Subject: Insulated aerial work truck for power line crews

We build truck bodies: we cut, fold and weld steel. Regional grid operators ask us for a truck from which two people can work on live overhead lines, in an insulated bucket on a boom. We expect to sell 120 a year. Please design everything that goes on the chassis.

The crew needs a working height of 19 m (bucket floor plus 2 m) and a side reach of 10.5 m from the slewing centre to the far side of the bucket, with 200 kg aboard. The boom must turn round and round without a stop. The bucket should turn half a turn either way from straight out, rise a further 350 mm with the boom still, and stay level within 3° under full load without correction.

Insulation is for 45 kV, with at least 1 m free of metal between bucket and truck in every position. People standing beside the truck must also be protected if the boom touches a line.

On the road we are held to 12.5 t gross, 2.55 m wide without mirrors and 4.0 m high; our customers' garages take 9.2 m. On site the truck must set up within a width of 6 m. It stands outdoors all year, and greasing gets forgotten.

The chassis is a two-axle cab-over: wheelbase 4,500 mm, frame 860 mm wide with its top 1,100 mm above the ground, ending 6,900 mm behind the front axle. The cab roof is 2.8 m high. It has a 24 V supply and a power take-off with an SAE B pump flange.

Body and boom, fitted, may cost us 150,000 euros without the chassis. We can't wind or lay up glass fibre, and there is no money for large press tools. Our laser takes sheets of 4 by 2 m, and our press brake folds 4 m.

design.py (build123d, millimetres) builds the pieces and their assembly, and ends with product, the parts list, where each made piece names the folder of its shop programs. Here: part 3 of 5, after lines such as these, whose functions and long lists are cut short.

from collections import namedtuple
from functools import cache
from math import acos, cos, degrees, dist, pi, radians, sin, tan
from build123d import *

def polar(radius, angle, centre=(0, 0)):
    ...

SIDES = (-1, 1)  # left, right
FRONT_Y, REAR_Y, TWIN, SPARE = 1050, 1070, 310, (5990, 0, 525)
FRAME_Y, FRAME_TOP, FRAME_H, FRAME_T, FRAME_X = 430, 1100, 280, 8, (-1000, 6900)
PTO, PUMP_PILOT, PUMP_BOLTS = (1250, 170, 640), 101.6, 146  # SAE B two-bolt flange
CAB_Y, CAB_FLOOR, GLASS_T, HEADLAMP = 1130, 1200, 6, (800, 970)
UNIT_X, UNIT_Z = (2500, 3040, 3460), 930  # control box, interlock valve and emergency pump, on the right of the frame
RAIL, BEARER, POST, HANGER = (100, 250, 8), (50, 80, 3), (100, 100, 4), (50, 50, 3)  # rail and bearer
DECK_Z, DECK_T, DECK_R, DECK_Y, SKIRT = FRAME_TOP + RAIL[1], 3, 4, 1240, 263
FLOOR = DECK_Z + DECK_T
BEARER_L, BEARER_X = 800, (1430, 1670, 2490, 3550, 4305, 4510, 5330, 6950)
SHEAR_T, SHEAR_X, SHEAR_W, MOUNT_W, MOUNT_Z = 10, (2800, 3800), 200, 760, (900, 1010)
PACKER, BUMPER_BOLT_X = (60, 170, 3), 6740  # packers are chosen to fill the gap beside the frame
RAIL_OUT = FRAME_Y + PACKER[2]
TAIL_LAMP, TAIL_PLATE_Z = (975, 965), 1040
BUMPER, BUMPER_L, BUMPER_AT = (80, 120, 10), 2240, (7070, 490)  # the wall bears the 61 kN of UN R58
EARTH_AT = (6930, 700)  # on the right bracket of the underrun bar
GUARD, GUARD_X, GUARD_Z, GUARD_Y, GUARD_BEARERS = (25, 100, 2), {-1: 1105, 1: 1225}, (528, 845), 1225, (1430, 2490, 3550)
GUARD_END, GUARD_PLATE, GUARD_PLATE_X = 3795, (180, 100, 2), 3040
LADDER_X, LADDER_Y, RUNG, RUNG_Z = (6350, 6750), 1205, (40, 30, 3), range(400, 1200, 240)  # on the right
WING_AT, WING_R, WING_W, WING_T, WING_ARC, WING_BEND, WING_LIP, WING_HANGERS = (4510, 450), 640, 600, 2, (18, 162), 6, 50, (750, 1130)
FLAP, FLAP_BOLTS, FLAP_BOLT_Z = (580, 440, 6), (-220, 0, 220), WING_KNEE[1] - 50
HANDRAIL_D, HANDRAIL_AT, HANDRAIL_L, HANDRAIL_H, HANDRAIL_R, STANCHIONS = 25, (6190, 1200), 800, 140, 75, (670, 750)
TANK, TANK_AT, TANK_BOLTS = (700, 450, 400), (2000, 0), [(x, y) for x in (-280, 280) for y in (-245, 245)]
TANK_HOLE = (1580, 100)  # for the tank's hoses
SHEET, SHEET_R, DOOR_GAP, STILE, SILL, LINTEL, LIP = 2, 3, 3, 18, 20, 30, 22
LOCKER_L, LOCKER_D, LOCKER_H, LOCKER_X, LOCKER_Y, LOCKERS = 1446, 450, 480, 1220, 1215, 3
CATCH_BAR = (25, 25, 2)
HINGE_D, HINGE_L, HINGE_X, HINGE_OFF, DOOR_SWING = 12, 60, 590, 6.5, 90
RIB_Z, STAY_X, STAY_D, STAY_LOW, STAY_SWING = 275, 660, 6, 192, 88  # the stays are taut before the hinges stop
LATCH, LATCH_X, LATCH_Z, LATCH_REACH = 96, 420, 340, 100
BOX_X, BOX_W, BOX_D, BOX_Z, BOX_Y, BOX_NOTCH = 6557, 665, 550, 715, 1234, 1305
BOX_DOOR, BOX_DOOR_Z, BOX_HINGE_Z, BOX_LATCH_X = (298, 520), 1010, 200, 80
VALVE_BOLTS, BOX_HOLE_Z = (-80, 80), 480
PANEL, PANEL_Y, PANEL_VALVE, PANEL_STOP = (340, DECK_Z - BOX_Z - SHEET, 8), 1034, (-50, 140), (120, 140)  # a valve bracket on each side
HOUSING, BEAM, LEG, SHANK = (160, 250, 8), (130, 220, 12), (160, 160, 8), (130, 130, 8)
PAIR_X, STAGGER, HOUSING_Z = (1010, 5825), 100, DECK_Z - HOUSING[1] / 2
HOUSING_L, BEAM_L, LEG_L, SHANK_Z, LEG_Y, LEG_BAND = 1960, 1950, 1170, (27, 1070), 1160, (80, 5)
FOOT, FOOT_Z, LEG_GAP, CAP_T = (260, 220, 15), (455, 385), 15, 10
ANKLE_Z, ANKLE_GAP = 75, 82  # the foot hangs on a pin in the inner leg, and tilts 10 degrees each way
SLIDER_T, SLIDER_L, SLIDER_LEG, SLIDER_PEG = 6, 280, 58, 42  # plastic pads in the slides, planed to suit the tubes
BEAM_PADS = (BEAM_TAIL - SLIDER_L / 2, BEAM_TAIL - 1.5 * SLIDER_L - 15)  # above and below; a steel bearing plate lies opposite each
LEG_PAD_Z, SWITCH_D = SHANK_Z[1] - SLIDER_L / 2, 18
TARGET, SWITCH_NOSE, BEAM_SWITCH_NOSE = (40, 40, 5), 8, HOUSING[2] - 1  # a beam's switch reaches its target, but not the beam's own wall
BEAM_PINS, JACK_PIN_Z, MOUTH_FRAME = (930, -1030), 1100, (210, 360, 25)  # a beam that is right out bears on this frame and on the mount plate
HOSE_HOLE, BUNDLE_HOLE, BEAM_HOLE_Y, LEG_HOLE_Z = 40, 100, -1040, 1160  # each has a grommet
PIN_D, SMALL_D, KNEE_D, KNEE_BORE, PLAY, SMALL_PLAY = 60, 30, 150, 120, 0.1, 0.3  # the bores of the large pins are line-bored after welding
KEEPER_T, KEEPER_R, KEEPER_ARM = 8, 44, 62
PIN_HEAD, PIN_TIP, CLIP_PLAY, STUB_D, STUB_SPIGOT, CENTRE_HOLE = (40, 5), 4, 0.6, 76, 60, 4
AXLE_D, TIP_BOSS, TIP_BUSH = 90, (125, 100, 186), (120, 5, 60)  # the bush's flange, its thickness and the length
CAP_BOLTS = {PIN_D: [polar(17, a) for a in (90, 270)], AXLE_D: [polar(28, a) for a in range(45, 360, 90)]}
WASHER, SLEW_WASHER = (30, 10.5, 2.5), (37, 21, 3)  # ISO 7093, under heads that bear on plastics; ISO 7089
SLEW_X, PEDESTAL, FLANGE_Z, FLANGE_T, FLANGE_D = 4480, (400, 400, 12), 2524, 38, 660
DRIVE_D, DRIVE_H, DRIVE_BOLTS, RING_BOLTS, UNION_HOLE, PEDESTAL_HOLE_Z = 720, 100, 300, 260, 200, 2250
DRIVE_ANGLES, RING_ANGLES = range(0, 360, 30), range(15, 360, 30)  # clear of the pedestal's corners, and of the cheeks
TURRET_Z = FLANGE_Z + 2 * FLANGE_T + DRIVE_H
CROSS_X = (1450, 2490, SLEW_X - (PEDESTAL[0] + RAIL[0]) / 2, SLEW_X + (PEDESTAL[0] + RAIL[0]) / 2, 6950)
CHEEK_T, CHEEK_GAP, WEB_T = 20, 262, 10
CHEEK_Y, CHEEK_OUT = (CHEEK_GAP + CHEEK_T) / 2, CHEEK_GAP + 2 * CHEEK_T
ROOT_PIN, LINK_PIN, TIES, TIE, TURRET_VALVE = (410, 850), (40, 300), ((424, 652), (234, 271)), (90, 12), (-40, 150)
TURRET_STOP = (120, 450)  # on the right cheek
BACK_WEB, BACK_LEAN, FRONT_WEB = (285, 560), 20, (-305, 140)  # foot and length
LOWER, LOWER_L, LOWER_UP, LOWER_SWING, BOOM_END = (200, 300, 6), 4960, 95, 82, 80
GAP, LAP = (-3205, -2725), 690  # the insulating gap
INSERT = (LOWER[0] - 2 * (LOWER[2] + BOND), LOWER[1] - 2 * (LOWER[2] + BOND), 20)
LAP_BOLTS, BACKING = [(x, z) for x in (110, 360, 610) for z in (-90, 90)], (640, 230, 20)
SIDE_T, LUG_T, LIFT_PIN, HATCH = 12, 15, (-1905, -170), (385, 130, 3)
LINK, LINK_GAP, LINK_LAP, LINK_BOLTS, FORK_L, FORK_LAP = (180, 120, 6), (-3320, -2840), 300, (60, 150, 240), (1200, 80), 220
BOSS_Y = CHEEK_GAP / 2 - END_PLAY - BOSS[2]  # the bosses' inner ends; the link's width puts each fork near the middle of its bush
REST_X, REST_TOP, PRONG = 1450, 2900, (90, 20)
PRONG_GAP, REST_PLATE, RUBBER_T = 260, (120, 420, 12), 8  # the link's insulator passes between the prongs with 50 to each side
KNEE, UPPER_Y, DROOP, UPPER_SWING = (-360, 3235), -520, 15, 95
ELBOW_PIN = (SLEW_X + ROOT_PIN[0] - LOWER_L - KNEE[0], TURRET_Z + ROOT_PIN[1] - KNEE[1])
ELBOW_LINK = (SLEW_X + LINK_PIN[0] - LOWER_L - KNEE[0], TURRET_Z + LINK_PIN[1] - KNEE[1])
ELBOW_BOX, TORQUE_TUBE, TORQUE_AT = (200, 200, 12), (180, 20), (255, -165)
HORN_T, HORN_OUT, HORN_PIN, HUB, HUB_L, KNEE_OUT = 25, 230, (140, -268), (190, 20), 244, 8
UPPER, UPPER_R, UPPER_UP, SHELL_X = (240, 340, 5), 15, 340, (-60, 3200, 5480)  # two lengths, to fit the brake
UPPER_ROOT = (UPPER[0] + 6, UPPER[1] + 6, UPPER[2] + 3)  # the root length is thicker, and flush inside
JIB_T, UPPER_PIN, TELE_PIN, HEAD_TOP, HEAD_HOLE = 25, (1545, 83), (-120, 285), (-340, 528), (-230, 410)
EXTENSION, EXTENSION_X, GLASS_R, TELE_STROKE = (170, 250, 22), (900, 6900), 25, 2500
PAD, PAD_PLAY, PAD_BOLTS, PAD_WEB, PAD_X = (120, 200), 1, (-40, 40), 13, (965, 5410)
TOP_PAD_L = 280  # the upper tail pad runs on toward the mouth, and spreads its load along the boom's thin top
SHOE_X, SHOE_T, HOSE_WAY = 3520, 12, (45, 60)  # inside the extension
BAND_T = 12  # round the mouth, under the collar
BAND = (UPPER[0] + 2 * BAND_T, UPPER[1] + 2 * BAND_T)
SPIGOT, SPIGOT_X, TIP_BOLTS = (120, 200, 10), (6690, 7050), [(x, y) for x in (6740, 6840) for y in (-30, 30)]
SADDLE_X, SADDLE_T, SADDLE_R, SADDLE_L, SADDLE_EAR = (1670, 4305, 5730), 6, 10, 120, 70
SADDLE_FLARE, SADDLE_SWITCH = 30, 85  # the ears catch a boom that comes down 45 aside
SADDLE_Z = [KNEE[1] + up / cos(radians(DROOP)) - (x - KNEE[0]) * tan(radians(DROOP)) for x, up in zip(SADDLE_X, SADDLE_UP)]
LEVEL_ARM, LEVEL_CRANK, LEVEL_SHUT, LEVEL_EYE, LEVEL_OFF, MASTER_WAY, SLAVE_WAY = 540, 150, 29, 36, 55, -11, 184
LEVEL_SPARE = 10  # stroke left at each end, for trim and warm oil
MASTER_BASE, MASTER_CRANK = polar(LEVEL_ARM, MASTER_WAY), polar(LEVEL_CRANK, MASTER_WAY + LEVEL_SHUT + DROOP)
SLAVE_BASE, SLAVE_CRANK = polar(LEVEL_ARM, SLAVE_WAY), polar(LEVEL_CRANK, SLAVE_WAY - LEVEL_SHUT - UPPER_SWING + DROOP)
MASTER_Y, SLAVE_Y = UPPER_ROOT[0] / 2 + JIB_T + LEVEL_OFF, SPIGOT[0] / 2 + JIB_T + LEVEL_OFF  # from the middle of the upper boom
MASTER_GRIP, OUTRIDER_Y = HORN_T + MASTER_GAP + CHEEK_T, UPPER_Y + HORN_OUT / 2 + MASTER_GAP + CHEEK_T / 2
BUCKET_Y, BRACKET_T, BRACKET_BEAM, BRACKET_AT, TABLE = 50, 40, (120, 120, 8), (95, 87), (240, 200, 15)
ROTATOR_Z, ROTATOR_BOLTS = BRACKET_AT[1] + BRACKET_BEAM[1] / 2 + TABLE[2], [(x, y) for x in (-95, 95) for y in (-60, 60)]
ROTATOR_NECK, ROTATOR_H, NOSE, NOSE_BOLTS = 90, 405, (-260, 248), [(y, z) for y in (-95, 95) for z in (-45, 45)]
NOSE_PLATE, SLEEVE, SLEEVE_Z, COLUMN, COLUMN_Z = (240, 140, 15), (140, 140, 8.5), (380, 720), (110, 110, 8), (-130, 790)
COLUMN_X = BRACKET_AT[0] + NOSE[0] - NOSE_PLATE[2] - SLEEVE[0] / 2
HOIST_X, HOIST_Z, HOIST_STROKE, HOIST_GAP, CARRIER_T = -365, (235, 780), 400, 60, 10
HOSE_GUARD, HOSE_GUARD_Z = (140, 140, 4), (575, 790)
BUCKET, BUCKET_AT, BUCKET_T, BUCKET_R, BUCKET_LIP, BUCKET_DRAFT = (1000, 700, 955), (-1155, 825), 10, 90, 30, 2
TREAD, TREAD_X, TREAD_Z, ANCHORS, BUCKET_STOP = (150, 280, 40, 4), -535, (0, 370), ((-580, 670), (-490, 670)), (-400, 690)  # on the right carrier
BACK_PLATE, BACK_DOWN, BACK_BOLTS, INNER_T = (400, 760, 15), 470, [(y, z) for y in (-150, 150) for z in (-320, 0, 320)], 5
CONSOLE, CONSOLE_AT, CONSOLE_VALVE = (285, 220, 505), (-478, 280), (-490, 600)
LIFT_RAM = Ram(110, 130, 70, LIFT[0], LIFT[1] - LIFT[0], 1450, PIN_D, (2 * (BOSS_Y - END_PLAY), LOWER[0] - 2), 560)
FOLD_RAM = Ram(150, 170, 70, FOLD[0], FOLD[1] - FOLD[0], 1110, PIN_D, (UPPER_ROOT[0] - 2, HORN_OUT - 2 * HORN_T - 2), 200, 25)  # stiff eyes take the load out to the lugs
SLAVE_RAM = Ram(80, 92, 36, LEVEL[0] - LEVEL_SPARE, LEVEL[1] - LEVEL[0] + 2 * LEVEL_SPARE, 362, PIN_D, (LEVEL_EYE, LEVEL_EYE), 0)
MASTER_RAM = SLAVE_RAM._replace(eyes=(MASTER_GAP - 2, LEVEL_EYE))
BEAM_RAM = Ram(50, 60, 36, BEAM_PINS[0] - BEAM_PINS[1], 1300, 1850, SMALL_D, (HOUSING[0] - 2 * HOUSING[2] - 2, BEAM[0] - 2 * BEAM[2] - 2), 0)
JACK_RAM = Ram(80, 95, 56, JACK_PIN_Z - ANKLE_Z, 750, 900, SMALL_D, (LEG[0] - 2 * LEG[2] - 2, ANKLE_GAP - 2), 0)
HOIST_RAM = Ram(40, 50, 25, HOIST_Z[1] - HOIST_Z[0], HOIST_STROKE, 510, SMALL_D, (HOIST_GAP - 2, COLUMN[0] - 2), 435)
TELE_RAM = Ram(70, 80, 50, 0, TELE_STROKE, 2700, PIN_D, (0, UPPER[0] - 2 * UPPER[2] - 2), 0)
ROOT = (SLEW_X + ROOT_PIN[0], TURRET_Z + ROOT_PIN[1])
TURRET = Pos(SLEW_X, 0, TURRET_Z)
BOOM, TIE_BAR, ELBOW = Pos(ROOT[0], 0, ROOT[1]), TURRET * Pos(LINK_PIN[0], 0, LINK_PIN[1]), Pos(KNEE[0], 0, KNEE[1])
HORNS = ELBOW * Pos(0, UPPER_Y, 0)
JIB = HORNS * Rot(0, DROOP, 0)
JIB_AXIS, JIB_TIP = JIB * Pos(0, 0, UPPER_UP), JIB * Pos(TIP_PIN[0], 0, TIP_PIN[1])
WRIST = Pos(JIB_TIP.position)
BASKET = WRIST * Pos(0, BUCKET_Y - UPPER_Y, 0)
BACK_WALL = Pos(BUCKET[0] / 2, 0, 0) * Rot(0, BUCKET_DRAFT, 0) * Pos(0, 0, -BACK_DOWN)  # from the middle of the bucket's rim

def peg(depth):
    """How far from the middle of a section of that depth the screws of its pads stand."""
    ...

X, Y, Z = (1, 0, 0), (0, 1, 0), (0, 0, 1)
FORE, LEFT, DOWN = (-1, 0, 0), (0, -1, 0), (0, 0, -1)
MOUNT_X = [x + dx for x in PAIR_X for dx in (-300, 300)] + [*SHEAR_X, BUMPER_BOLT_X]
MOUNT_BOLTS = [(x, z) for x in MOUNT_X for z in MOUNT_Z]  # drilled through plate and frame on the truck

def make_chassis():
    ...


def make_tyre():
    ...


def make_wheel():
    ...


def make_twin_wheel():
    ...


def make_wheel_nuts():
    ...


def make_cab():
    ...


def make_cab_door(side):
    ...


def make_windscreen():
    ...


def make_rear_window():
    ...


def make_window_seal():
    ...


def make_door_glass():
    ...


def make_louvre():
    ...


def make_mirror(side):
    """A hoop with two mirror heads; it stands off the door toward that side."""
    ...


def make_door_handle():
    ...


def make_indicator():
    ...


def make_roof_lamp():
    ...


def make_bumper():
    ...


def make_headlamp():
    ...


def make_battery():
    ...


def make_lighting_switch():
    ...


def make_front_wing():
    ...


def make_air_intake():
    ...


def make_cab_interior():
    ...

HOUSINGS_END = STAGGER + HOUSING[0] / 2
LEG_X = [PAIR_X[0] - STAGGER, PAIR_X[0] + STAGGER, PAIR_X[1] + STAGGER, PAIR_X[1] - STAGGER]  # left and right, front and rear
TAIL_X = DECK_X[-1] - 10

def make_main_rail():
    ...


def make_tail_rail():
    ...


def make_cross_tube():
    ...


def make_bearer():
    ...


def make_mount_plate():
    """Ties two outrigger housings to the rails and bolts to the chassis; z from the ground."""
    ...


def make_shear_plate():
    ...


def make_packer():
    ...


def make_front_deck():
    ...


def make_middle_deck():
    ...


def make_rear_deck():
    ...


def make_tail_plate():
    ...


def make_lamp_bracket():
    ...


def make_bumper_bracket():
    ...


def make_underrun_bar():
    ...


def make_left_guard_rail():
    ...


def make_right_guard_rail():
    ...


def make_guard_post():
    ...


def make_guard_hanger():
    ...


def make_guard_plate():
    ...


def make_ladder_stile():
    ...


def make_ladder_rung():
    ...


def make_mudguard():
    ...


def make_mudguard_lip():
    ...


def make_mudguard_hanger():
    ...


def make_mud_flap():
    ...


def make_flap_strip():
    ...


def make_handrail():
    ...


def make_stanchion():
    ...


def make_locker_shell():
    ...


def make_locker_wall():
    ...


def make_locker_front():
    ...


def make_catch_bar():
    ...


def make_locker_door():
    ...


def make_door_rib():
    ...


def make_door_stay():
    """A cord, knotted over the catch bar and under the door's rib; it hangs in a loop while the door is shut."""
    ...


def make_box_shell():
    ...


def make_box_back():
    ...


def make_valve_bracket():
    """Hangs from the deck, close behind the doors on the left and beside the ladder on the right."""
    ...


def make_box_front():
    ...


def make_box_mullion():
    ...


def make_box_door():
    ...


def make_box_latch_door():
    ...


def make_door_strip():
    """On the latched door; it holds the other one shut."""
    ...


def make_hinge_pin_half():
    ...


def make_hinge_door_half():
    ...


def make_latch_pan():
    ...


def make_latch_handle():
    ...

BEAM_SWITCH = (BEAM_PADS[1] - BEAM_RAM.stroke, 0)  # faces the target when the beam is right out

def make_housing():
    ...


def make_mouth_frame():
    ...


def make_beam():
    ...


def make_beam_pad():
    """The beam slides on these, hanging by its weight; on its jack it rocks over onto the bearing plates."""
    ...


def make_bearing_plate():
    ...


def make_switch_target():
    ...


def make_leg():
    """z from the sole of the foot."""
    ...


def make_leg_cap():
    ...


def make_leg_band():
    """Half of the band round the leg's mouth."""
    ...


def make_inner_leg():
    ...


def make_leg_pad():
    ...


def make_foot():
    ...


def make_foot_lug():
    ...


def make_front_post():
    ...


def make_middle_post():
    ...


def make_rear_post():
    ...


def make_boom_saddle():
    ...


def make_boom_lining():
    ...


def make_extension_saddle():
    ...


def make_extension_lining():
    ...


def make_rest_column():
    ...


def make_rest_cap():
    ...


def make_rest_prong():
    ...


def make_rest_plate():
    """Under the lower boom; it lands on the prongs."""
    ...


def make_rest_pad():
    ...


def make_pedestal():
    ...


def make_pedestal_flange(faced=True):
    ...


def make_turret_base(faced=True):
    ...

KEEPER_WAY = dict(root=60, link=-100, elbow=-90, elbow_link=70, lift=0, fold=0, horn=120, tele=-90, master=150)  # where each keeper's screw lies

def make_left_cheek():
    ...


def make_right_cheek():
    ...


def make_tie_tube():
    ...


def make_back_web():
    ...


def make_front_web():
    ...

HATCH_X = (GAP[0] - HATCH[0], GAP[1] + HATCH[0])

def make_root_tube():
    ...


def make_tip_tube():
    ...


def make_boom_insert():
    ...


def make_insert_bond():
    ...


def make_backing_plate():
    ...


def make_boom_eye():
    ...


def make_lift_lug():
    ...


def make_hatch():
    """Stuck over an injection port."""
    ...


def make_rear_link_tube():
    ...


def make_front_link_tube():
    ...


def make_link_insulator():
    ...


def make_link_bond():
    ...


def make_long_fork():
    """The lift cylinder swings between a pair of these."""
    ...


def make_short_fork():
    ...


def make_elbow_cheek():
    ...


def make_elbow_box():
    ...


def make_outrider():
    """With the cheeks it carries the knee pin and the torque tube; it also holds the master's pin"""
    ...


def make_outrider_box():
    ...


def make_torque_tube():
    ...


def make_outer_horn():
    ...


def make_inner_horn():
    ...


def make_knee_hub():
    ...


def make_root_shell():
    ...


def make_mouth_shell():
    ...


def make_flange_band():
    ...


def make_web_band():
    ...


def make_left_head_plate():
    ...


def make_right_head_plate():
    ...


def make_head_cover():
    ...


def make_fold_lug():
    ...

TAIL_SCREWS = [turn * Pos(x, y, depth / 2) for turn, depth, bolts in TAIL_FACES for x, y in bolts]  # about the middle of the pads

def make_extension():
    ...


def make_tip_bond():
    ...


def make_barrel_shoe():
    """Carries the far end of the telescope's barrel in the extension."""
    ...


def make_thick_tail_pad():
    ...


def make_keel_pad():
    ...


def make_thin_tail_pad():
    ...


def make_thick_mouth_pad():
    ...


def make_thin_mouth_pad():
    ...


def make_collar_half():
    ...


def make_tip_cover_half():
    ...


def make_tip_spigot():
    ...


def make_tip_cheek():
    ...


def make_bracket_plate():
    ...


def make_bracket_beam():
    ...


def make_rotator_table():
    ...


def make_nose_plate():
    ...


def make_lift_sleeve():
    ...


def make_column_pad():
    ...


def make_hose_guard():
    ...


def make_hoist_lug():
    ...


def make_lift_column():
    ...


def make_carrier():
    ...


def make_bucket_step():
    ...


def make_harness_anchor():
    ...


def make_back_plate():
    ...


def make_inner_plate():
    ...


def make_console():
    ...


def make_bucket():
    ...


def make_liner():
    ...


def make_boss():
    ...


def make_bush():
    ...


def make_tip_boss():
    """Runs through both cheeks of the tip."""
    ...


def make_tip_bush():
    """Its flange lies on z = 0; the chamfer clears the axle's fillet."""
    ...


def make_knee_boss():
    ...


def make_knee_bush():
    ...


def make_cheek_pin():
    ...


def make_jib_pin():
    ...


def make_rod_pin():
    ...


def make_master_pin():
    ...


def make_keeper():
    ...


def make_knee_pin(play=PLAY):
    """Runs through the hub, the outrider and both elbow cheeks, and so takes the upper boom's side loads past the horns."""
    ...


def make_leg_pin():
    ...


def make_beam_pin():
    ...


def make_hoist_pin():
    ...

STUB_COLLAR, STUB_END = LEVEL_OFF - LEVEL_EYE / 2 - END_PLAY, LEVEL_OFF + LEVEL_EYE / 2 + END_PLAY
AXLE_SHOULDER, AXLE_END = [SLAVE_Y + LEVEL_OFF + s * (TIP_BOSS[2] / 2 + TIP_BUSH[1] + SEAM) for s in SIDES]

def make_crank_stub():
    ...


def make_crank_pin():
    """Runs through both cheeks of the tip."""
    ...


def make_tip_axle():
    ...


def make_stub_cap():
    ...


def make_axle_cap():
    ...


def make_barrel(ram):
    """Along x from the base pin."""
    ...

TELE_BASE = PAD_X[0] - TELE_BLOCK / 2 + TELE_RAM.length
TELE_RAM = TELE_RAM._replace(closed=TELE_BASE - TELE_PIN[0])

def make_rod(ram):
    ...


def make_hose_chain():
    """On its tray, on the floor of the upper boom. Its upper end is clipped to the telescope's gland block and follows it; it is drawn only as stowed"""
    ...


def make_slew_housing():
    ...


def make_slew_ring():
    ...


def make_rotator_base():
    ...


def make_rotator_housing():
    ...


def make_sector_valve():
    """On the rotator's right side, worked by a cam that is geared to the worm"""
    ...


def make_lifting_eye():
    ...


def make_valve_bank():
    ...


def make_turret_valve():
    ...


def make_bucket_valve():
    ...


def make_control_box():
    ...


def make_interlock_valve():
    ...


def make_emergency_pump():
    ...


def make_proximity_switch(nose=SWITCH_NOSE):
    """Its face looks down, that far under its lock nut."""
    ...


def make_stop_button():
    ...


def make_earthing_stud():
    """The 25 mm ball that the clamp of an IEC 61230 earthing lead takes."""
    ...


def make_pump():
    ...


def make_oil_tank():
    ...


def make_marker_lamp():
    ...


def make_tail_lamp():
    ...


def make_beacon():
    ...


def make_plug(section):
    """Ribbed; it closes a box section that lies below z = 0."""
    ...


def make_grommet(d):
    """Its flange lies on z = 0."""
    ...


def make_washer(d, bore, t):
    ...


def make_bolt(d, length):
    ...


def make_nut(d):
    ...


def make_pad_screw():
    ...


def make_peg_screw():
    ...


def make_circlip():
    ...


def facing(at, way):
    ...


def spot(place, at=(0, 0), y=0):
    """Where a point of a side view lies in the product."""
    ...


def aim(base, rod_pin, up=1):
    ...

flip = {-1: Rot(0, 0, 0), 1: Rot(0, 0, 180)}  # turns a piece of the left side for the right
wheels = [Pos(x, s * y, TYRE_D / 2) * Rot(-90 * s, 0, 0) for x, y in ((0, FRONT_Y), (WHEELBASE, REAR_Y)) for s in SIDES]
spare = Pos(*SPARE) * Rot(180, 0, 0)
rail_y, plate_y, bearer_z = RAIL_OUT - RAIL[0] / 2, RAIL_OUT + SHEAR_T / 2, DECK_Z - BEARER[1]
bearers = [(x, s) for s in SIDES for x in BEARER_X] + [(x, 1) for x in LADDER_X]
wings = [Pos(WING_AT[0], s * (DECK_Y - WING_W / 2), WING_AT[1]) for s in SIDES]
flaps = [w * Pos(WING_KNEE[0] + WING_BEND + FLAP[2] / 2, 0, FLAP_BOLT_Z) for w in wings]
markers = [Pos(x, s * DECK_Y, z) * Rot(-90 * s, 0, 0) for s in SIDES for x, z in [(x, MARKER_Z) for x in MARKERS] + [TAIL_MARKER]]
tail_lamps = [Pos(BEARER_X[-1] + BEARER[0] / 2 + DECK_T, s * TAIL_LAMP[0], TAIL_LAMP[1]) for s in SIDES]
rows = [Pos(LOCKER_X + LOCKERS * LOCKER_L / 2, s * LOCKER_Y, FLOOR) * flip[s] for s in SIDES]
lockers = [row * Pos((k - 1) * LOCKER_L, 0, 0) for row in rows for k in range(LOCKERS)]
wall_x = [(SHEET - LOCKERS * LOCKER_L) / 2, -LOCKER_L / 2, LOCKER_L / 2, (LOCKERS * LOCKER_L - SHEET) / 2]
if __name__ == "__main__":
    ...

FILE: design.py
    box, leaf = Pos(BOX_X, -BOX_Y, BOX_Z), Pos(BOX_X, -BOX_Y, BOX_DOOR_Z)
    hinges = [p * Pos(x, -HINGE_OFF, SILL + DOOR_GAP / 2) for p in lockers for x in (-HINGE_X, HINGE_X)]
    hinges += [leaf * Pos(s * (BOX_DOOR[0] + DOOR_GAP), -HINGE_OFF, z) * Rot(0, -90 * s, 0) for s in SIDES for z in (-BOX_HINGE_Z, BOX_HINGE_Z)]
    latches = [p * Pos(x, 0, SILL + DOOR_GAP + LATCH_Z) for p in lockers for x in (-LATCH_X, LATCH_X)] + [leaf * Pos(BOX_LATCH_X, 0, 0) * Rot(0, -90, 0)]
    panels = [Pos(x, s * PANEL_Y, BOX_Z + SHEET) * flip[s] for x, s in zip((BOX_X, LADDER_X[0] - (BEARER[0] + PANEL[0]) / 2), SIDES)]
    carrier_y = COLUMN[1] / 2 + CARRIER_T
    valves = [p * Pos(PANEL_VALVE[0], 0, PANEL_VALVE[1]) for p in panels]
    valves += [BASKET * Pos(CONSOLE_VALVE[0], -carrier_y, CONSOLE_VALVE[1]), TURRET * Pos(TURRET_VALVE[0], CHEEK_OUT / 2, TURRET_VALVE[1]) * flip[1]]
    buttons = [p * facing((PANEL_STOP[0], 0, PANEL_STOP[1]), LEFT) for p in panels]
    buttons += [TURRET * facing((TURRET_STOP[0], CHEEK_OUT / 2, TURRET_STOP[1]), Y), BASKET * facing((BUCKET_STOP[0], carrier_y, BUCKET_STOP[1]), Y)]
    units = [Pos(x, FRAME_Y, UNIT_Z) * flip[1] for x in UNIT_X]
    beams = [Pos(x, 0, HOUSING_Z) * flip[s] for x, s in zip(LEG_X, SIDES * 2)]
    legs = [Pos(LEG_X[k], s * LEG_Y, FOOT_Z[k // 2]) * flip[s] for k, s in enumerate(SIDES * 2)]
    leg_top = FOOT[2] + LEG_GAP + LEG_L
    beam_rams = [p * Pos(0, BEAM_PINS[0], 0) * Rot(0, 0, -90) for p in beams]

    jack_rams = [p * Pos(0, 0, JACK_PIN_Z) * Rot(0, 90, 0) for p in legs]
    leg_pins = [p * facing((-s * HOUSING[0] / 2, BEAM_PINS[0], 0), (s, 0, 0)) for p, s in zip(beams, (1, 1, -1, -1))]
    leg_pins += [p * facing((0, -LEG[1] / 2, JACK_PIN_Z), Y) for p in legs]
    beam_pins = [p * facing((-s * BEAM[0] / 2, BEAM_PINS[1], 0), (s, 0, 0)) for p, s in zip(beams, (1, 1, -1, -1))]
    beam_pins += [BASKET * facing((HOIST_X, BEAM[0] / 2, HOIST_Z[1]), LEFT)] + [p * facing((0, -SHANK[1] / 2, ANKLE_Z), Y) for p in legs]
    hoist_pin = BASKET * facing((HOIST_X, HOIST_GAP / 2 + CARRIER_T, HOIST_Z[0]), LEFT)
    saddles = [Pos(x, UPPER_Y, z) * Rot(0, DROOP, 0) for x, z in zip(SADDLE_X, SADDLE_Z)]
    switch_sides = (-1, -1, 1, 1)
    targets = [p * Pos(s * (BEAM[0] + TARGET[2]) / 2, BEAM_PADS[1], BEAM_SWITCH[1]) for p, s in zip(beams, switch_sides)]
    switches = [p * facing((s * HOUSING[0] / 2, *BEAM_SWITCH), (s, 0, 0)) for p, s in zip(beams, switch_sides)] + [saddles[0] * facing((0, SADDLE_SWITCH, 0), DOWN)]
    boom_axis = BOOM * Pos(0, 0, LOWER_UP)
    boom_rest = boom_axis * Pos(REST_X - ROOT[0], 0, -LOWER[1] / 2 - REST_PLATE[2])
    boom_ends, link_ends = [[p, p * Pos(-LOWER_L, 0, 0) * flip[1]] for p in (BOOM, TIE_BAR)]
    bosses = [p * facing((0, s * BOSS_Y, 0), (0, s, 0)) for p in boom_ends + link_ends for s in SIDES]
    knee_bosses = [JIB * facing((0, s * UPPER_ROOT[0] / 2, 0), (0, s, 0)) for s in SIDES]

    pivots = dict(root=(TURRET, ROOT_PIN, CHEEK_OUT), link=(TURRET, LINK_PIN, CHEEK_OUT), elbow=(ELBOW, ELBOW_PIN, CHEEK_OUT),
                  elbow_link=(ELBOW, ELBOW_LINK, CHEEK_OUT), lift=(BOOM, LIFT_PIN, HORN_OUT), horn=(HORNS, HORN_PIN, HORN_OUT),
                  fold=(JIB, UPPER_PIN, UPPER_ROOT[0] + 2 * JIB_T), tele=(JIB, TELE_PIN, UPPER_ROOT[0] + 2 * JIB_T))
    faces = [p * Pos(x, -grip / 2, z) * Rot(0, -KEEPER_WAY[name], 0) for name, (p, (x, z), grip) in pivots.items()]
    faces += [ELBOW * Pos(MASTER_BASE[0], OUTRIDER_Y + CHEEK_T / 2, MASTER_BASE[1]) * Rot(0, -KEEPER_WAY["master"], 0) * Rot(180, 0, 0)]
    pin = {name: spot(p, at) for name, (p, at, _) in pivots.items()}
    pin.update(master=spot(HORNS, MASTER_BASE, MASTER_Y), master_rod=spot(JIB, MASTER_CRANK, MASTER_Y),
               slave=spot(WRIST, SLAVE_BASE, SLAVE_Y), slave_rod=spot(JIB_TIP, SLAVE_CRANK, SLAVE_Y))
    lift_ram, fold_ram = aim(pin["link"], pin["lift"]), aim(pin["fold"], pin["horn"], -1)
    master_ram, slave_ram = aim(pin["master"], pin["master_rod"]), aim(pin["slave"], pin["slave_rod"])
    tele_ram, hoist_ram = JIB * Pos(TELE_BASE, 0, TELE_PIN[1]) * flip[1], BASKET * Pos(HOIST_X, 0, HOIST_Z[0]) * Rot(0, -90, 0)
    stubs = [JIB * facing((MASTER_CRANK[0], MASTER_Y - LEVEL_OFF, MASTER_CRANK[1]), Y), JIB_TIP * facing((SLAVE_CRANK[0], SLAVE_Y - LEVEL_OFF, SLAVE_CRANK[1]), Y),
             WRIST * facing((SLAVE_BASE[0], SLAVE_Y + LEVEL_OFF, SLAVE_BASE[1]), LEFT)]
    axle = WRIST * facing((0, SLAVE_Y + LEVEL_OFF, 0), LEFT)
    caps = [p * Pos(0, 0, STUB_END) for p in stubs] + [axle * Pos(0, 0, AXLE_END)]
    cap_bolts = [p * Pos(*at, KEEPER_T) for p, d in zip(caps, [PIN_D] * 3 + [AXLE_D]) for at in CAP_BOLTS[d]]
    grips = [(p, LEG[0]) for p in leg_pins] + [(p, BEAM[0]) for p in beam_pins] + [(hoist_pin, HOIST_GAP + 2 * CARRIER_T)]
    clips = [p * Pos(0, 0, grip + CLIP_PLAY) for p, grip in grips]
    upright, sideways = [Rot(a, 0, 0) for a in (0, 180)], [Rot(a, 0, 0) for a in (90, 270)]
    tail, mouth = [JIB_AXIS * Pos(x, 0, 0) for x in PAD_X]
    pad_seats = [tail * p * Pos(0, 0, PAD_WEB) for p in TAIL_SCREWS]
    tip_seats = [JIB_AXIS * r * Pos(x, y, EXTENSION[1] / 2) for r in upright for x, y in TIP_BOLTS]
    rotator, tub_at = BASKET * Pos(BRACKET_AT[0], 0, ROTATOR_Z), BASKET * Pos(BUCKET_AT[0], 0, BUCKET_AT[1])
    nose, column = rotator * Pos(NOSE[0], 0, NOSE[1]), BASKET * Pos(COLUMN_X, 0, 0)
    beam_pads = [p * Pos(0, y, 0) * r for p in beams for y, r in zip(BEAM_PADS, upright)]
    leg_pads, column_pads = [[p * Plane((0, 0, z), Y, way).location for p in ps for way in (FORE, X)] for ps, z in ((legs, LEG_PAD_Z), ([column], sum(SLEEVE_Z) / 2))]
    pegs = [p * facing((s * width / 2, 0, peg(depth)), (s, 0, 0))
            for pads, width, depth in ((beam_pads, *BEAM[:2]), (leg_pads, *SHANK[:2]), (column_pads, SLEEVE[1], COLUMN[0])) for p in pads for s in SIDES]
    slew_seats = [Pos(SLEW_X, 0, 0) * facing((*polar(r, a), z), way)
                  for r, angles, z, way in ((DRIVE_BOLTS, DRIVE_ANGLES, FLANGE_Z, DOWN), (RING_BOLTS, RING_ANGLES, TURRET_Z, Z)) for a in angles]
    tank = Pos(*TANK_AT, FLOOR)
    grommets = [p * Pos(0, BEAM_HOLE_Y, BEAM[1] / 2) for p in beams] + [p * facing((0, LEG[1] / 2, LEG_HOLE_Z), Y) for p in legs]
    grommets += [facing((SLEW_X, PEDESTAL[1] / 2, PEDESTAL_HOLE_Z), Y), Pos(*TANK_HOLE, FLOOR), box * facing((0, BOX_D + SHEET, BOX_HOLE_Z), Y),
                 JIB * facing((HEAD_HOLE[0], UPPER_ROOT[0] / 2 + JIB_T, HEAD_HOLE[1]), Y)]

    def many(piece, places):
        return [place * piece for place in places]

    assembly = Compound(children=[
        Pos() * make_chassis(),  # Chassis-1
        Pos() * make_cab(),  # Cab-1
        Pos() * make_cab_door(-1),  # Left cab door-1
        Pos() * make_cab_door(1),  # Right cab door-1
        *many(make_headlamp(), [Pos(-1200, s * HEADLAMP[0], HEADLAMP[1]) for s in SIDES]),  # Headlamp
        Pos() * make_battery(),  # Battery-1
        Pos() * make_lighting_switch(),  # Lighting switch-1
        Pos() * make_cab_interior(),  # Cab interior-1
        Pos() * make_windscreen(),  # Windscreen-1
        Pos() * make_rear_window(),  # Rear window-1
        Pos() * make_bumper(),  # Bumper-1
        Pos() * make_air_intake(),  # Air intake-1
        *many(make_window_seal(), [Pos(0, s * (CAB_Y - 12), 0) for s in SIDES]),  # Window seal
        *many(make_door_glass(), [Pos(0, s * (CAB_Y - 12), 0) for s in SIDES]),  # Door glass
        *many(make_louvre(), [Pos(0, s * (CAB_Y + 8), 0) for s in SIDES]),  # Louvre
        Pos(0, -CAB_Y, 0) * make_mirror(-1),  # Left mirror-1
        Pos(0, CAB_Y, 0) * make_mirror(1),  # Right mirror-1
        *many(make_door_handle(), [Pos(-220, s * (CAB_Y + 12), 1552) for s in SIDES]),  # Door handle
        *many(make_indicator(), [Pos(-935, s * (CAB_Y + 8), 1070) for s in SIDES]),  # Indicator
        *many(make_roof_lamp(), [Pos(0, s * (CAB_Y - 145), 0) for s in SIDES]),  # Roof lamp
        *many(make_front_wing(), [Pos(0, s * (FRAME_Y + 350), 0) for s in SIDES]),  # Front wing
        *many(make_tyre(), wheels + [p * Pos(0, 0, -TWIN) for p in wheels[2:]] + [spare]),  # Tyre
        *many(make_wheel(), wheels[:2] + [spare]),  # Wheel
        *many(make_twin_wheel(), wheels[2:]),  # Twin wheel
        *many(make_wheel_nuts(), [p * Pos(0, 0, z + 15) for p, z in zip(wheels, (80, 80, -TWIN / 2, -TWIN / 2))]),  # Wheel nuts
        *many(make_main_rail(), [Pos(PAIR_X[0] + HOUSINGS_END, s * rail_y, HOUSING_Z) for s in SIDES]),  # Main rail
        *many(make_tail_rail(), [Pos(PAIR_X[1] + HOUSINGS_END, s * rail_y, HOUSING_Z) for s in SIDES]),  # Tail rail
        *many(make_cross_tube(), [Pos(x, 0, HOUSING_Z) for x in CROSS_X]),  # Cross tube
        *many(make_bearer(), [Pos(x, s * (RAIL_OUT + BEARER_L / 2), DECK_Z - BEARER[1] / 2) for x, s in bearers]),  # Bearer
        *many(make_mount_plate(), [Pos(x, s * plate_y, 0) for s in SIDES for x in PAIR_X]),  # Mount plate
        *many(make_shear_plate(), [Pos(x, s * plate_y, 0) for s in SIDES for x in SHEAR_X]),  # Shear plate
        *many(make_packer(), [Pos(x, s * (FRAME_Y + PACKER[2] / 2), 0) for s in SIDES for x in MOUNT_X]),  # Packer
        Pos(0, 0, FLOOR) * make_front_deck(),  # Front deck-1
        Pos(0, 0, FLOOR) * make_middle_deck(),  # Middle deck-1
        Pos(0, 0, FLOOR) * make_rear_deck(),  # Rear deck-1
        Pos(TAIL_X + DECK_T / 2, 0, (DECK_Z + TAIL_PLATE_Z) / 2) * make_tail_plate(),  # Tail plate-1
        *many(make_lamp_bracket(), [p * Pos(-DECK_T / 2, 0, 0) for p in tail_lamps]),  # Lamp bracket
        *many(make_bumper_bracket(), [Pos(0, s * plate_y, 0) for s in SIDES]),  # Bumper bracket
        Pos(BUMPER_AT[0], 0, BUMPER_AT[1]) * make_underrun_bar(),  # Underrun bar-1
        *many(make_guard_hanger(), [Pos(x, s * (GUARD_Y - (GUARD[0] + HANGER[1]) / 2), bearer_z) for s in SIDES for x in GUARD_BEARERS]),  # Guard hanger
        *many(make_left_guard_rail(), [Pos(GUARD_X[-1], -GUARD_Y, z) for z in GUARD_Z]),  # Left guard rail
        *many(make_right_guard_rail(), [Pos(GUARD_X[1], GUARD_Y, z) for z in GUARD_Z]),  # Right guard rail
        *many(make_plug(GUARD), [Plane((x, s * GUARD_Y, z), Y, way).location for s in SIDES for z in GUARD_Z for x, way in ((GUARD_X[s], FORE), (GUARD_END, X))]),  # Guard plug
        *many(make_plug(BUMPER), [Plane((BUMPER_AT[0], s * BUMPER_L / 2, BUMPER_AT[1]), X, (0, s, 0)).location for s in SIDES]),  # Bar plug
        *many(make_guard_post(), [Pos(GUARD_X[s] + GUARD[1] / 2, s * GUARD_Y, GUARD_Z[0] + GUARD[1] / 2) * Rot(0, 0, 90) for s in SIDES]),  # Guard post
        Pos(GUARD_PLATE_X, -GUARD_Y, GUARD_Z[1] - (GUARD[1] + GUARD_PLATE[1]) / 2) * make_guard_plate(),  # Guard plate-1
        *many(make_ladder_stile(), [Pos(x, LADDER_Y, bearer_z) for x in LADDER_X]),  # Ladder stile
        *many(make_ladder_rung(), [Pos(0, LADDER_Y, z - RUNG[1] / 2) for z in RUNG_Z]),  # Ladder rung
        *many(make_mudguard_hanger(), [Pos(WING_AT[0], s * y, bearer_z) for s in SIDES for y in WING_HANGERS]),  # Mudguard hanger
        *many(make_mudguard(), wings),  # Mudguard
        *many(make_mudguard_lip(), [Pos(WING_AT[0], s * (DECK_Y - WING_T / 2), WING_AT[1]) for s in SIDES]),  # Mudguard lip
        *many(make_mud_flap(), flaps),  # Mud flap
        *many(make_flap_strip(), [p * Pos((FLAP[2] + DECK_T) / 2, 0, 0) for p in flaps]),  # Flap strip
        *many(make_handrail(), [Pos(HANDRAIL_AT[0], s * HANDRAIL_AT[1], FLOOR) for s in SIDES]),  # Handrail
        *many(make_stanchion(), [Pos(HANDRAIL_AT[0] + x, s * HANDRAIL_AT[1], FLOOR) for s in SIDES for x in STANCHIONS]),  # Stanchion
        *many(make_locker_wall(), [row * Pos(x, 0, 0) for row in rows for x in wall_x]),  # Locker wall

        *many(make_locker_shell(), [p * Pos(0, LOCKER_D, LOCKER_H) * Rot(180, 0, 0) for p in lockers]),  # Locker shell
        *many(make_locker_front(), [p * Pos(0, SHEET / 2, 0) for p in lockers]),  # Locker front
        *many(make_catch_bar(), [p * Pos(0, SHEET + CATCH_BAR[0] / 2, LOCKER_H - LINTEL) for p in lockers]),  # Catch bar
        *many(make_locker_door(), [p * Pos(0, 0, SILL + DOOR_GAP) for p in lockers]),  # Locker door
        *many(make_door_rib(), [p * Pos(0, SHEET + CATCH_BAR[0] / 2, RIB_Z) for p in lockers]),  # Door rib
        *many(make_door_stay(), [p * Pos(x, 0, 0) for p in lockers for x in (-STAY_X, STAY_X)]),  # Door stay
        box * make_box_shell(),  # Box shell-1
        box * Pos(0, BOX_D + SHEET / 2, 0) * make_box_back(),  # Box back-1
        box * Pos(0, SHEET / 2, 0) * make_box_front(),  # Box front-1
        leaf * Pos(0, SHEET + CATCH_BAR[0] / 2, 0) * make_box_mullion(),  # Box mullion-1
        leaf * Pos(-(BOX_DOOR[0] + DOOR_GAP) / 2, SHEET / 2, 0) * make_box_door(),  # Box door-1
        leaf * Pos((BOX_DOOR[0] + DOOR_GAP) / 2, SHEET / 2, 0) * make_box_latch_door(),  # Box latch door-1
        leaf * Pos(2, -SHEET / 2, 0) * make_door_strip(),  # Door strip-1

        *many(make_valve_bracket(), [p * Pos(0, PANEL[2] / 2, 0) for p in panels]),  # Valve bracket
        *many(make_hinge_pin_half(), hinges),  # Hinge pin half
        *many(make_hinge_door_half(), hinges),  # Hinge door half
        *many(make_latch_pan(), latches),  # Latch pan
        *many(make_latch_handle(), latches),  # Latch handle
        *many(make_housing(), beams),  # Housing
        *many(make_mouth_frame(), [p * Pos(0, -(HOUSING_L + MOUTH_FRAME[2]) / 2, 0) for p in beams]),  # Mouth frame
        *many(make_beam(), beams),  # Beam
        *many(make_beam_pad(), beam_pads),  # Beam pad
        *many(make_bearing_plate(), [p * Pos(0, 0, -(BEAM[1] + SLIDER_T) / 2) for p in beam_pads]),  # Bearing plate
        *many(make_switch_target(), targets),  # Switch target
        *many(make_leg(), legs),  # Leg
        *many(make_leg_cap(), [p * Pos(0, 0, leg_top + CAP_T / 2) for p in legs]),  # Leg cap
        *many(make_leg_band(), [p * Pos(0, 0, FOOT[2] + LEG_GAP) * flip[s] for p in legs for s in SIDES]),  # Leg band
        *many(make_inner_leg(), legs),  # Inner leg
        *many(make_leg_pad(), leg_pads),  # Leg pad
        *many(make_foot(), legs),  # Foot
        *many(make_foot_lug(), [p * Pos(0, s * (ANKLE_GAP + LUG_T) / 2, 0) for p in legs for s in SIDES]),  # Foot lug
        *many(make_barrel(BEAM_RAM), beam_rams),  # Beam barrel
        *many(make_rod(BEAM_RAM), beam_rams),  # Beam rod
        *many(make_barrel(JACK_RAM), jack_rams),  # Jack barrel
        *many(make_rod(JACK_RAM), jack_rams),  # Jack rod
        *many(make_beacon(), [p * Pos(0, 0, leg_top + CAP_T) for p in legs]),  # Beacon
        *many(make_leg_pin(), leg_pins),  # Leg pin
        *many(make_beam_pin(), beam_pins),  # Beam pin
        Pos(SADDLE_X[0], UPPER_Y, FLOOR) * make_front_post(),  # Front post-1
        Pos(SADDLE_X[1], UPPER_Y, FLOOR) * make_middle_post(),  # Middle post-1
        Pos(SADDLE_X[2], UPPER_Y, FLOOR) * make_rear_post(),  # Rear post-1
        *many(make_boom_saddle(), saddles[:2]),  # Boom saddle
        saddles[2] * make_extension_saddle(),  # Extension saddle-1
        *many(make_boom_lining(), saddles[:2]),  # Boom lining
        saddles[2] * make_extension_lining(),  # Extension lining-1
        Pos(REST_X, 0, FLOOR) * make_rest_column(),  # Rest column-1
        Pos(REST_X, 0, REST_TOP + PRONG[1] / 2) * make_rest_cap(),  # Rest cap-1
        *many(make_rest_prong(), [Pos(REST_X, s * (PRONG_GAP + PRONG[1]) / 2, REST_TOP + PRONG[1]) for s in SIDES]),  # Rest prong
        Pos(SLEW_X, 0, FRAME_TOP) * make_pedestal(),  # Pedestal-1
        Pos(SLEW_X, 0, FLANGE_Z) * make_pedestal_flange(),  # Pedestal flange-1
        Pos(SLEW_X, 0, FLANGE_Z + FLANGE_T) * make_slew_housing(),  # Slew housing-1
        Pos(SLEW_X, 0, FLANGE_Z + FLANGE_T) * make_slew_ring(),  # Slew ring-1
        TURRET * Rot(180, 0, 0) * make_turret_base(),  # Turret base-1
        TURRET * Pos(0, -CHEEK_Y, 0) * make_left_cheek(),  # Left cheek-1
        TURRET * Pos(0, CHEEK_Y, 0) * make_right_cheek(),  # Right cheek-1
        *many(make_tie_tube(), [TURRET * Pos(x, 0, z) for x, z in TIES]),  # Tie tube
        TURRET * Pos(BACK_WEB[0], 0, WEB_T / 2 * sin(radians(BACK_LEAN))) * Rot(0, BACK_LEAN, 0) * make_back_web(),  # Back web-1
        TURRET * Pos(FRONT_WEB[0], 0, 0) * make_front_web(),  # Front web-1
        boom_axis * make_root_tube(),  # Root tube-1
        boom_axis * make_tip_tube(),  # Tip tube-1
        boom_axis * make_boom_insert(),  # Boom insert-1
        *many(make_insert_bond(), [boom_axis * Pos(x, 0, 0) * flip[-s] for x, s in zip(GAP, SIDES)]),  # Insert bond
        *many(make_backing_plate(), [boom_axis * Pos(x, s * ((INSERT[0] - BACKING[2]) / 2 - INSERT[2]), 0) for x in (GAP[0] - LAP_BOLTS[2][0], GAP[1] + LAP_BOLTS[2][0]) for s in SIDES]),  # Backing plate
        *many(make_boom_eye(), [p * Pos(0, s * (LOWER[0] + SIDE_T) / 2, 0) for p in boom_ends for s in SIDES]),  # Boom eye
        *many(make_lift_lug(), [BOOM * Pos(LIFT_PIN[0], s * (LOWER[0] + LUG_T) / 2, LIFT_PIN[1]) for s in SIDES]),  # Lift lug
        *many(make_hatch(), [boom_axis * Pos(x, -(LOWER[0] + HATCH[2]) / 2, 0) for x in HATCH_X]),  # Hatch
        boom_rest * Pos(0, 0, REST_PLATE[2] / 2) * make_rest_plate(),  # Rest plate-1
        boom_rest * Pos(0, 0, -RUBBER_T / 2) * make_rest_pad(),  # Rest pad-1
        TIE_BAR * make_rear_link_tube(),  # Rear link tube-1
        TIE_BAR * make_front_link_tube(),  # Front link tube-1
        TIE_BAR * make_link_insulator(),  # Link insulator-1
        *many(make_link_bond(), [TIE_BAR * Pos(x, 0, 0) * flip[-s] for x, s in zip(LINK_GAP, SIDES)]),  # Link bond
        *many(make_long_fork(), [link_ends[0] * Pos(0, s * (LINK[0] + SIDE_T) / 2, 0) for s in SIDES]),  # Long fork
        *many(make_short_fork(), [link_ends[1] * Pos(0, s * (LINK[0] + SIDE_T) / 2, 0) for s in SIDES]),  # Short fork
        *many(make_boss(), bosses),  # Boss
        *many(make_bush(), bosses),  # Bush
        lift_ram * make_barrel(LIFT_RAM),  # Lift barrel-1
        lift_ram * make_rod(LIFT_RAM),  # Lift rod-1
        *many(make_elbow_cheek(), [ELBOW * Pos(0, s * CHEEK_Y, 0) for s in SIDES]),  # Elbow cheek
        ELBOW * make_elbow_box(),  # Elbow box-1
        ELBOW * make_outrider_box(),  # Outrider box-1
        ELBOW * Pos(0, OUTRIDER_Y, 0) * make_outrider(),  # Outrider-1
        ELBOW * Pos(TORQUE_AT[0], 0, TORQUE_AT[1]) * make_torque_tube(),  # Torque tube-1
        HORNS * Pos(0, (HORN_T - HORN_OUT) / 2, 0) * make_outer_horn(),  # Outer horn-1
        HORNS * Pos(0, (HORN_OUT - HORN_T) / 2, 0) * make_inner_horn(),  # Inner horn-1
        HORNS * flip[1] * make_knee_hub(),  # Knee hub-1
        HORNS * make_knee_pin(),  # Knee pin-1
        HORNS * facing((-HUB[0] / 2, 0, 0), FORE) * make_bolt(12, 35),  # Knee bolt-1
        *many(make_root_shell(), [JIB_AXIS * r for r in upright]),  # Root shell
        *many(make_mouth_shell(), [JIB_AXIS * r for r in upright]),  # Mouth shell
        *many(make_flange_band(), [mouth * r * Pos(0, 0, (BAND[1] - BAND_T) / 2) for r in upright]),  # Flange band
        *many(make_web_band(), [mouth * r * Pos(0, 0, (BAND[0] - BAND_T) / 2) for r in sideways]),  # Web band
        JIB * Pos(0, -(UPPER_ROOT[0] + JIB_T) / 2, 0) * make_left_head_plate(),  # Left head plate-1
        JIB * Pos(0, (UPPER_ROOT[0] + JIB_T) / 2, 0) * make_right_head_plate(),  # Right head plate-1
        JIB_AXIS * Pos((SHELL_X[0] + HEAD_TOP[0] + 10) / 2, 0, (UPPER_ROOT[1] - UPPER[2]) / 2) * make_head_cover(),  # Head cover-1
        *many(make_fold_lug(), [JIB * Pos(UPPER_PIN[0], s * (UPPER_ROOT[0] + JIB_T) / 2, UPPER_PIN[1]) for s in SIDES]),  # Fold lug
        *many(make_knee_boss(), knee_bosses),  # Knee boss
        *many(make_knee_bush(), knee_bosses),  # Knee bush
        fold_ram * make_barrel(FOLD_RAM),  # Fold barrel-1
        fold_ram * make_rod(FOLD_RAM),  # Fold rod-1
        tele_ram * make_barrel(TELE_RAM),  # Telescope barrel-1
        tele_ram * make_rod(TELE_RAM),  # Telescope rod-1
        JIB_AXIS * Pos(SHOE_X, 0, 0) * make_barrel_shoe(),  # Barrel shoe-1
        JIB * make_hose_chain(),  # Hose chain-1
        master_ram * make_barrel(MASTER_RAM),  # Master barrel-1
        master_ram * Pos(LEVEL_SPARE, 0, 0) * make_rod(MASTER_RAM),  # Master rod-1
        slave_ram * make_barrel(SLAVE_RAM),  # Slave barrel-1
        slave_ram * Pos(SLAVE_RAM.stroke - LEVEL_SPARE, 0, 0) * make_rod(SLAVE_RAM),  # Slave rod-1
        *many(make_cheek_pin(), [p * Rot(-90, 0, 0) for p in faces[:4]]),  # Cheek pin
        *many(make_rod_pin(), [p * Rot(-90, 0, 0) for p in faces[4:6]]),  # Rod pin
        *many(make_jib_pin(), [p * Rot(-90, 0, 0) for p in faces[6:8]]),  # Jib pin
        faces[8] * Rot(-90, 0, 0) * make_master_pin(),  # Master pin-1
        *many(make_keeper(), [p * Pos(0, -KEEPER_T / 2, 0) for p in faces]),  # Keeper
        JIB_AXIS * make_extension(),  # Extension-1
        tail * Pos((TOP_PAD_L - PAD[0]) / 2, 0, EXTENSION[1] / 2) * make_thick_tail_pad(),  # Thick tail pad-1
        tail * upright[1] * Pos(0, PAD_BOLTS[1], EXTENSION[1] / 2) * make_keel_pad(),  # Keel pad-1
        *many(make_thin_tail_pad(), [tail * r * Pos(0, 0, EXTENSION[0] / 2) for r in sideways]),  # Thin tail pad
        *many(make_thick_mouth_pad(), [mouth * r * Pos(0, 0, EXTENSION[1] / 2 + PAD_PLAY) for r in upright]),  # Thick mouth pad
        *many(make_thin_mouth_pad(), [mouth * r * Pos(0, 0, EXTENSION[0] / 2 + PAD_PLAY) for r in sideways]),  # Thin mouth pad
        *many(make_washer(*WASHER), pad_seats + tip_seats),  # Washer
        *many(make_pad_screw(), [p * Pos(0, 0, WASHER[2]) for p in pad_seats]),  # Pad screw

        *many(make_collar_half(), [JIB_AXIS * r for r in upright]),  # Collar half
        *many(make_tip_cover_half(), [JIB_AXIS * r for r in upright]),  # Tip cover half
        JIB_AXIS * make_tip_spigot(),  # Tip spigot-1
        JIB_AXIS * Pos(SPIGOT_X[0], 0, 0) * make_tip_bond(),  # Tip bond-1
        *many(make_tip_cheek(), [JIB_TIP * Pos(0, s * (SPIGOT[0] + JIB_T) / 2, 0) for s in SIDES]),  # Tip cheek
        JIB_TIP * facing((0, -TIP_BOSS[2] / 2, 0), Y) * make_tip_boss(),  # Tip boss-1
        *many(make_tip_bush(), [JIB_TIP * facing((0, s * TIP_BOSS[2] / 2, 0), (0, s, 0)) for s in SIDES]),  # Tip bush
        stubs[0] * make_crank_stub(),  # Crank stub-1
        stubs[1] * make_crank_pin(),  # Crank pin-1
        stubs[2] * make_crank_stub(),  # Bracket stub-1
        *many(make_stub_cap(), caps[:3]),  # Stub cap
        axle * make_tip_axle(),  # Tip axle-1
        caps[3] * make_axle_cap(),  # Axle cap-1

        WRIST * Pos(0, SLAVE_Y + LEVEL_OFF + BRACKET_T / 2, 0) * make_bracket_plate(),  # Bracket plate-1
        BASKET * Pos(BRACKET_AT[0], 0, BRACKET_AT[1]) * make_bracket_beam(),  # Bracket beam-1
        rotator * Pos(0, 0, -TABLE[2] / 2) * make_rotator_table(),  # Rotator table-1
        rotator * make_rotator_base(),  # Rotator base-1
        rotator * make_rotator_housing(),  # Rotator housing-1
        rotator * make_sector_valve(),  # Sector valve-1
        rotator * Pos(0, 0, ROTATOR_H) * make_lifting_eye(),  # Lifting eye-1
        nose * Pos(-NOSE_PLATE[2] / 2, 0, 0) * make_nose_plate(),  # Nose plate-1
        column * make_lift_sleeve(),  # Lift sleeve-1
        *many(make_column_pad(), column_pads),  # Column pad
        column * Pos((SLEEVE[0] + HOSE_GUARD[0]) / 2, 0, 0) * make_hose_guard(),  # Hose guard-1
        *many(make_hoist_lug(), [BASKET * Pos(0, s * (HOIST_GAP + CARRIER_T) / 2, 0) for s in SIDES]),  # Hoist lug
        hoist_ram * make_barrel(HOIST_RAM),  # Hoist barrel-1
        hoist_ram * make_rod(HOIST_RAM),  # Hoist rod-1
        hoist_pin * make_hoist_pin(),  # Hoist pin-1
        column * make_lift_column(),  # Lift column-1
        *many(make_carrier(), [BASKET * Pos(0, s * (COLUMN[1] + CARRIER_T) / 2, 0) for s in SIDES]),  # Carrier
        *many(make_bucket_step(), [BASKET * Pos(TREAD_X, carrier_y, z) for z in TREAD_Z]),  # Bucket step
        *many(make_harness_anchor(), [BASKET * Pos(x, carrier_y, z) for x, z in ANCHORS]),  # Harness anchor
        tub_at * BACK_WALL * Pos(BACK_PLATE[2] / 2, 0, 0) * make_back_plate(),  # Back plate-1
        tub_at * BACK_WALL * Pos(-BUCKET_T - INNER_T / 2, 0, 0) * make_inner_plate(),  # Inner plate-1
        BASKET * Pos(CONSOLE_AT[0], -carrier_y - CONSOLE[1], CONSOLE_AT[1]) * make_console(),  # Console-1
        tub_at * make_bucket(),  # Bucket-1
        tub_at * make_liner(),  # Liner-1
        *many(make_valve_bank(), valves[:2]),  # Valve bank
        valves[2] * make_bucket_valve(),  # Bucket valve-1
        valves[3] * make_turret_valve(),  # Turret valve-1
        units[0] * make_control_box(),  # Control box-1
        units[1] * make_interlock_valve(),  # Interlock valve-1
        units[2] * make_emergency_pump(),  # Emergency pump-1
        *many(make_proximity_switch(BEAM_SWITCH_NOSE), switches[:4]),  # Beam switch
        switches[4] * make_proximity_switch(),  # Proximity switch-1
        *many(make_stop_button(), buttons[:3]),  # Stop button
        buttons[3] * make_stop_button(),  # Air plunger-1
        facing((EARTH_AT[0], RAIL_OUT + SHEAR_T, EARTH_AT[1]), Y) * make_earthing_stud(),  # Earthing stud-1
        Pos(*PTO) * make_pump(),  # Pump-1
        tank * make_oil_tank(),  # Oil tank-1
        *many(make_grommet(HOSE_HOLE), grommets[:9]),  # Grommet
        *many(make_grommet(BUNDLE_HOLE), grommets[9:]),  # Large grommet
        *many(make_marker_lamp(), markers),  # Marker lamp
        *many(make_tail_lamp(), [p * Plane.YZ.location for p in tail_lamps]),  # Tail lamp
        *many(make_circlip(), clips),  # Circlip
        *many(make_peg_screw(), pegs),  # Peg screw
        *many(make_nut(6), [p * facing((0, 0, -DECK_T), DOWN) for p in markers] + [p * facing((-DECK_T, 0, 0), FORE) for p in tail_lamps]),  # Lamp nut
        *many(make_bolt(8, 25), [p * facing((FLAP[2] / 2 + DECK_T, y, 0), X) for p in flaps for y in FLAP_BOLTS]),  # Flap bolt
        *many(make_nut(8), [p * facing((-FLAP[2] / 2 - WING_T, y, 0), FORE) for p in flaps for y in FLAP_BOLTS]),  # Flap nut
        *many(make_bolt(16, 45), [facing((x, s * (RAIL_OUT + SHEAR_T), z), (0, s, 0)) for s in SIDES for x, z in MOUNT_BOLTS]),  # Mount bolt
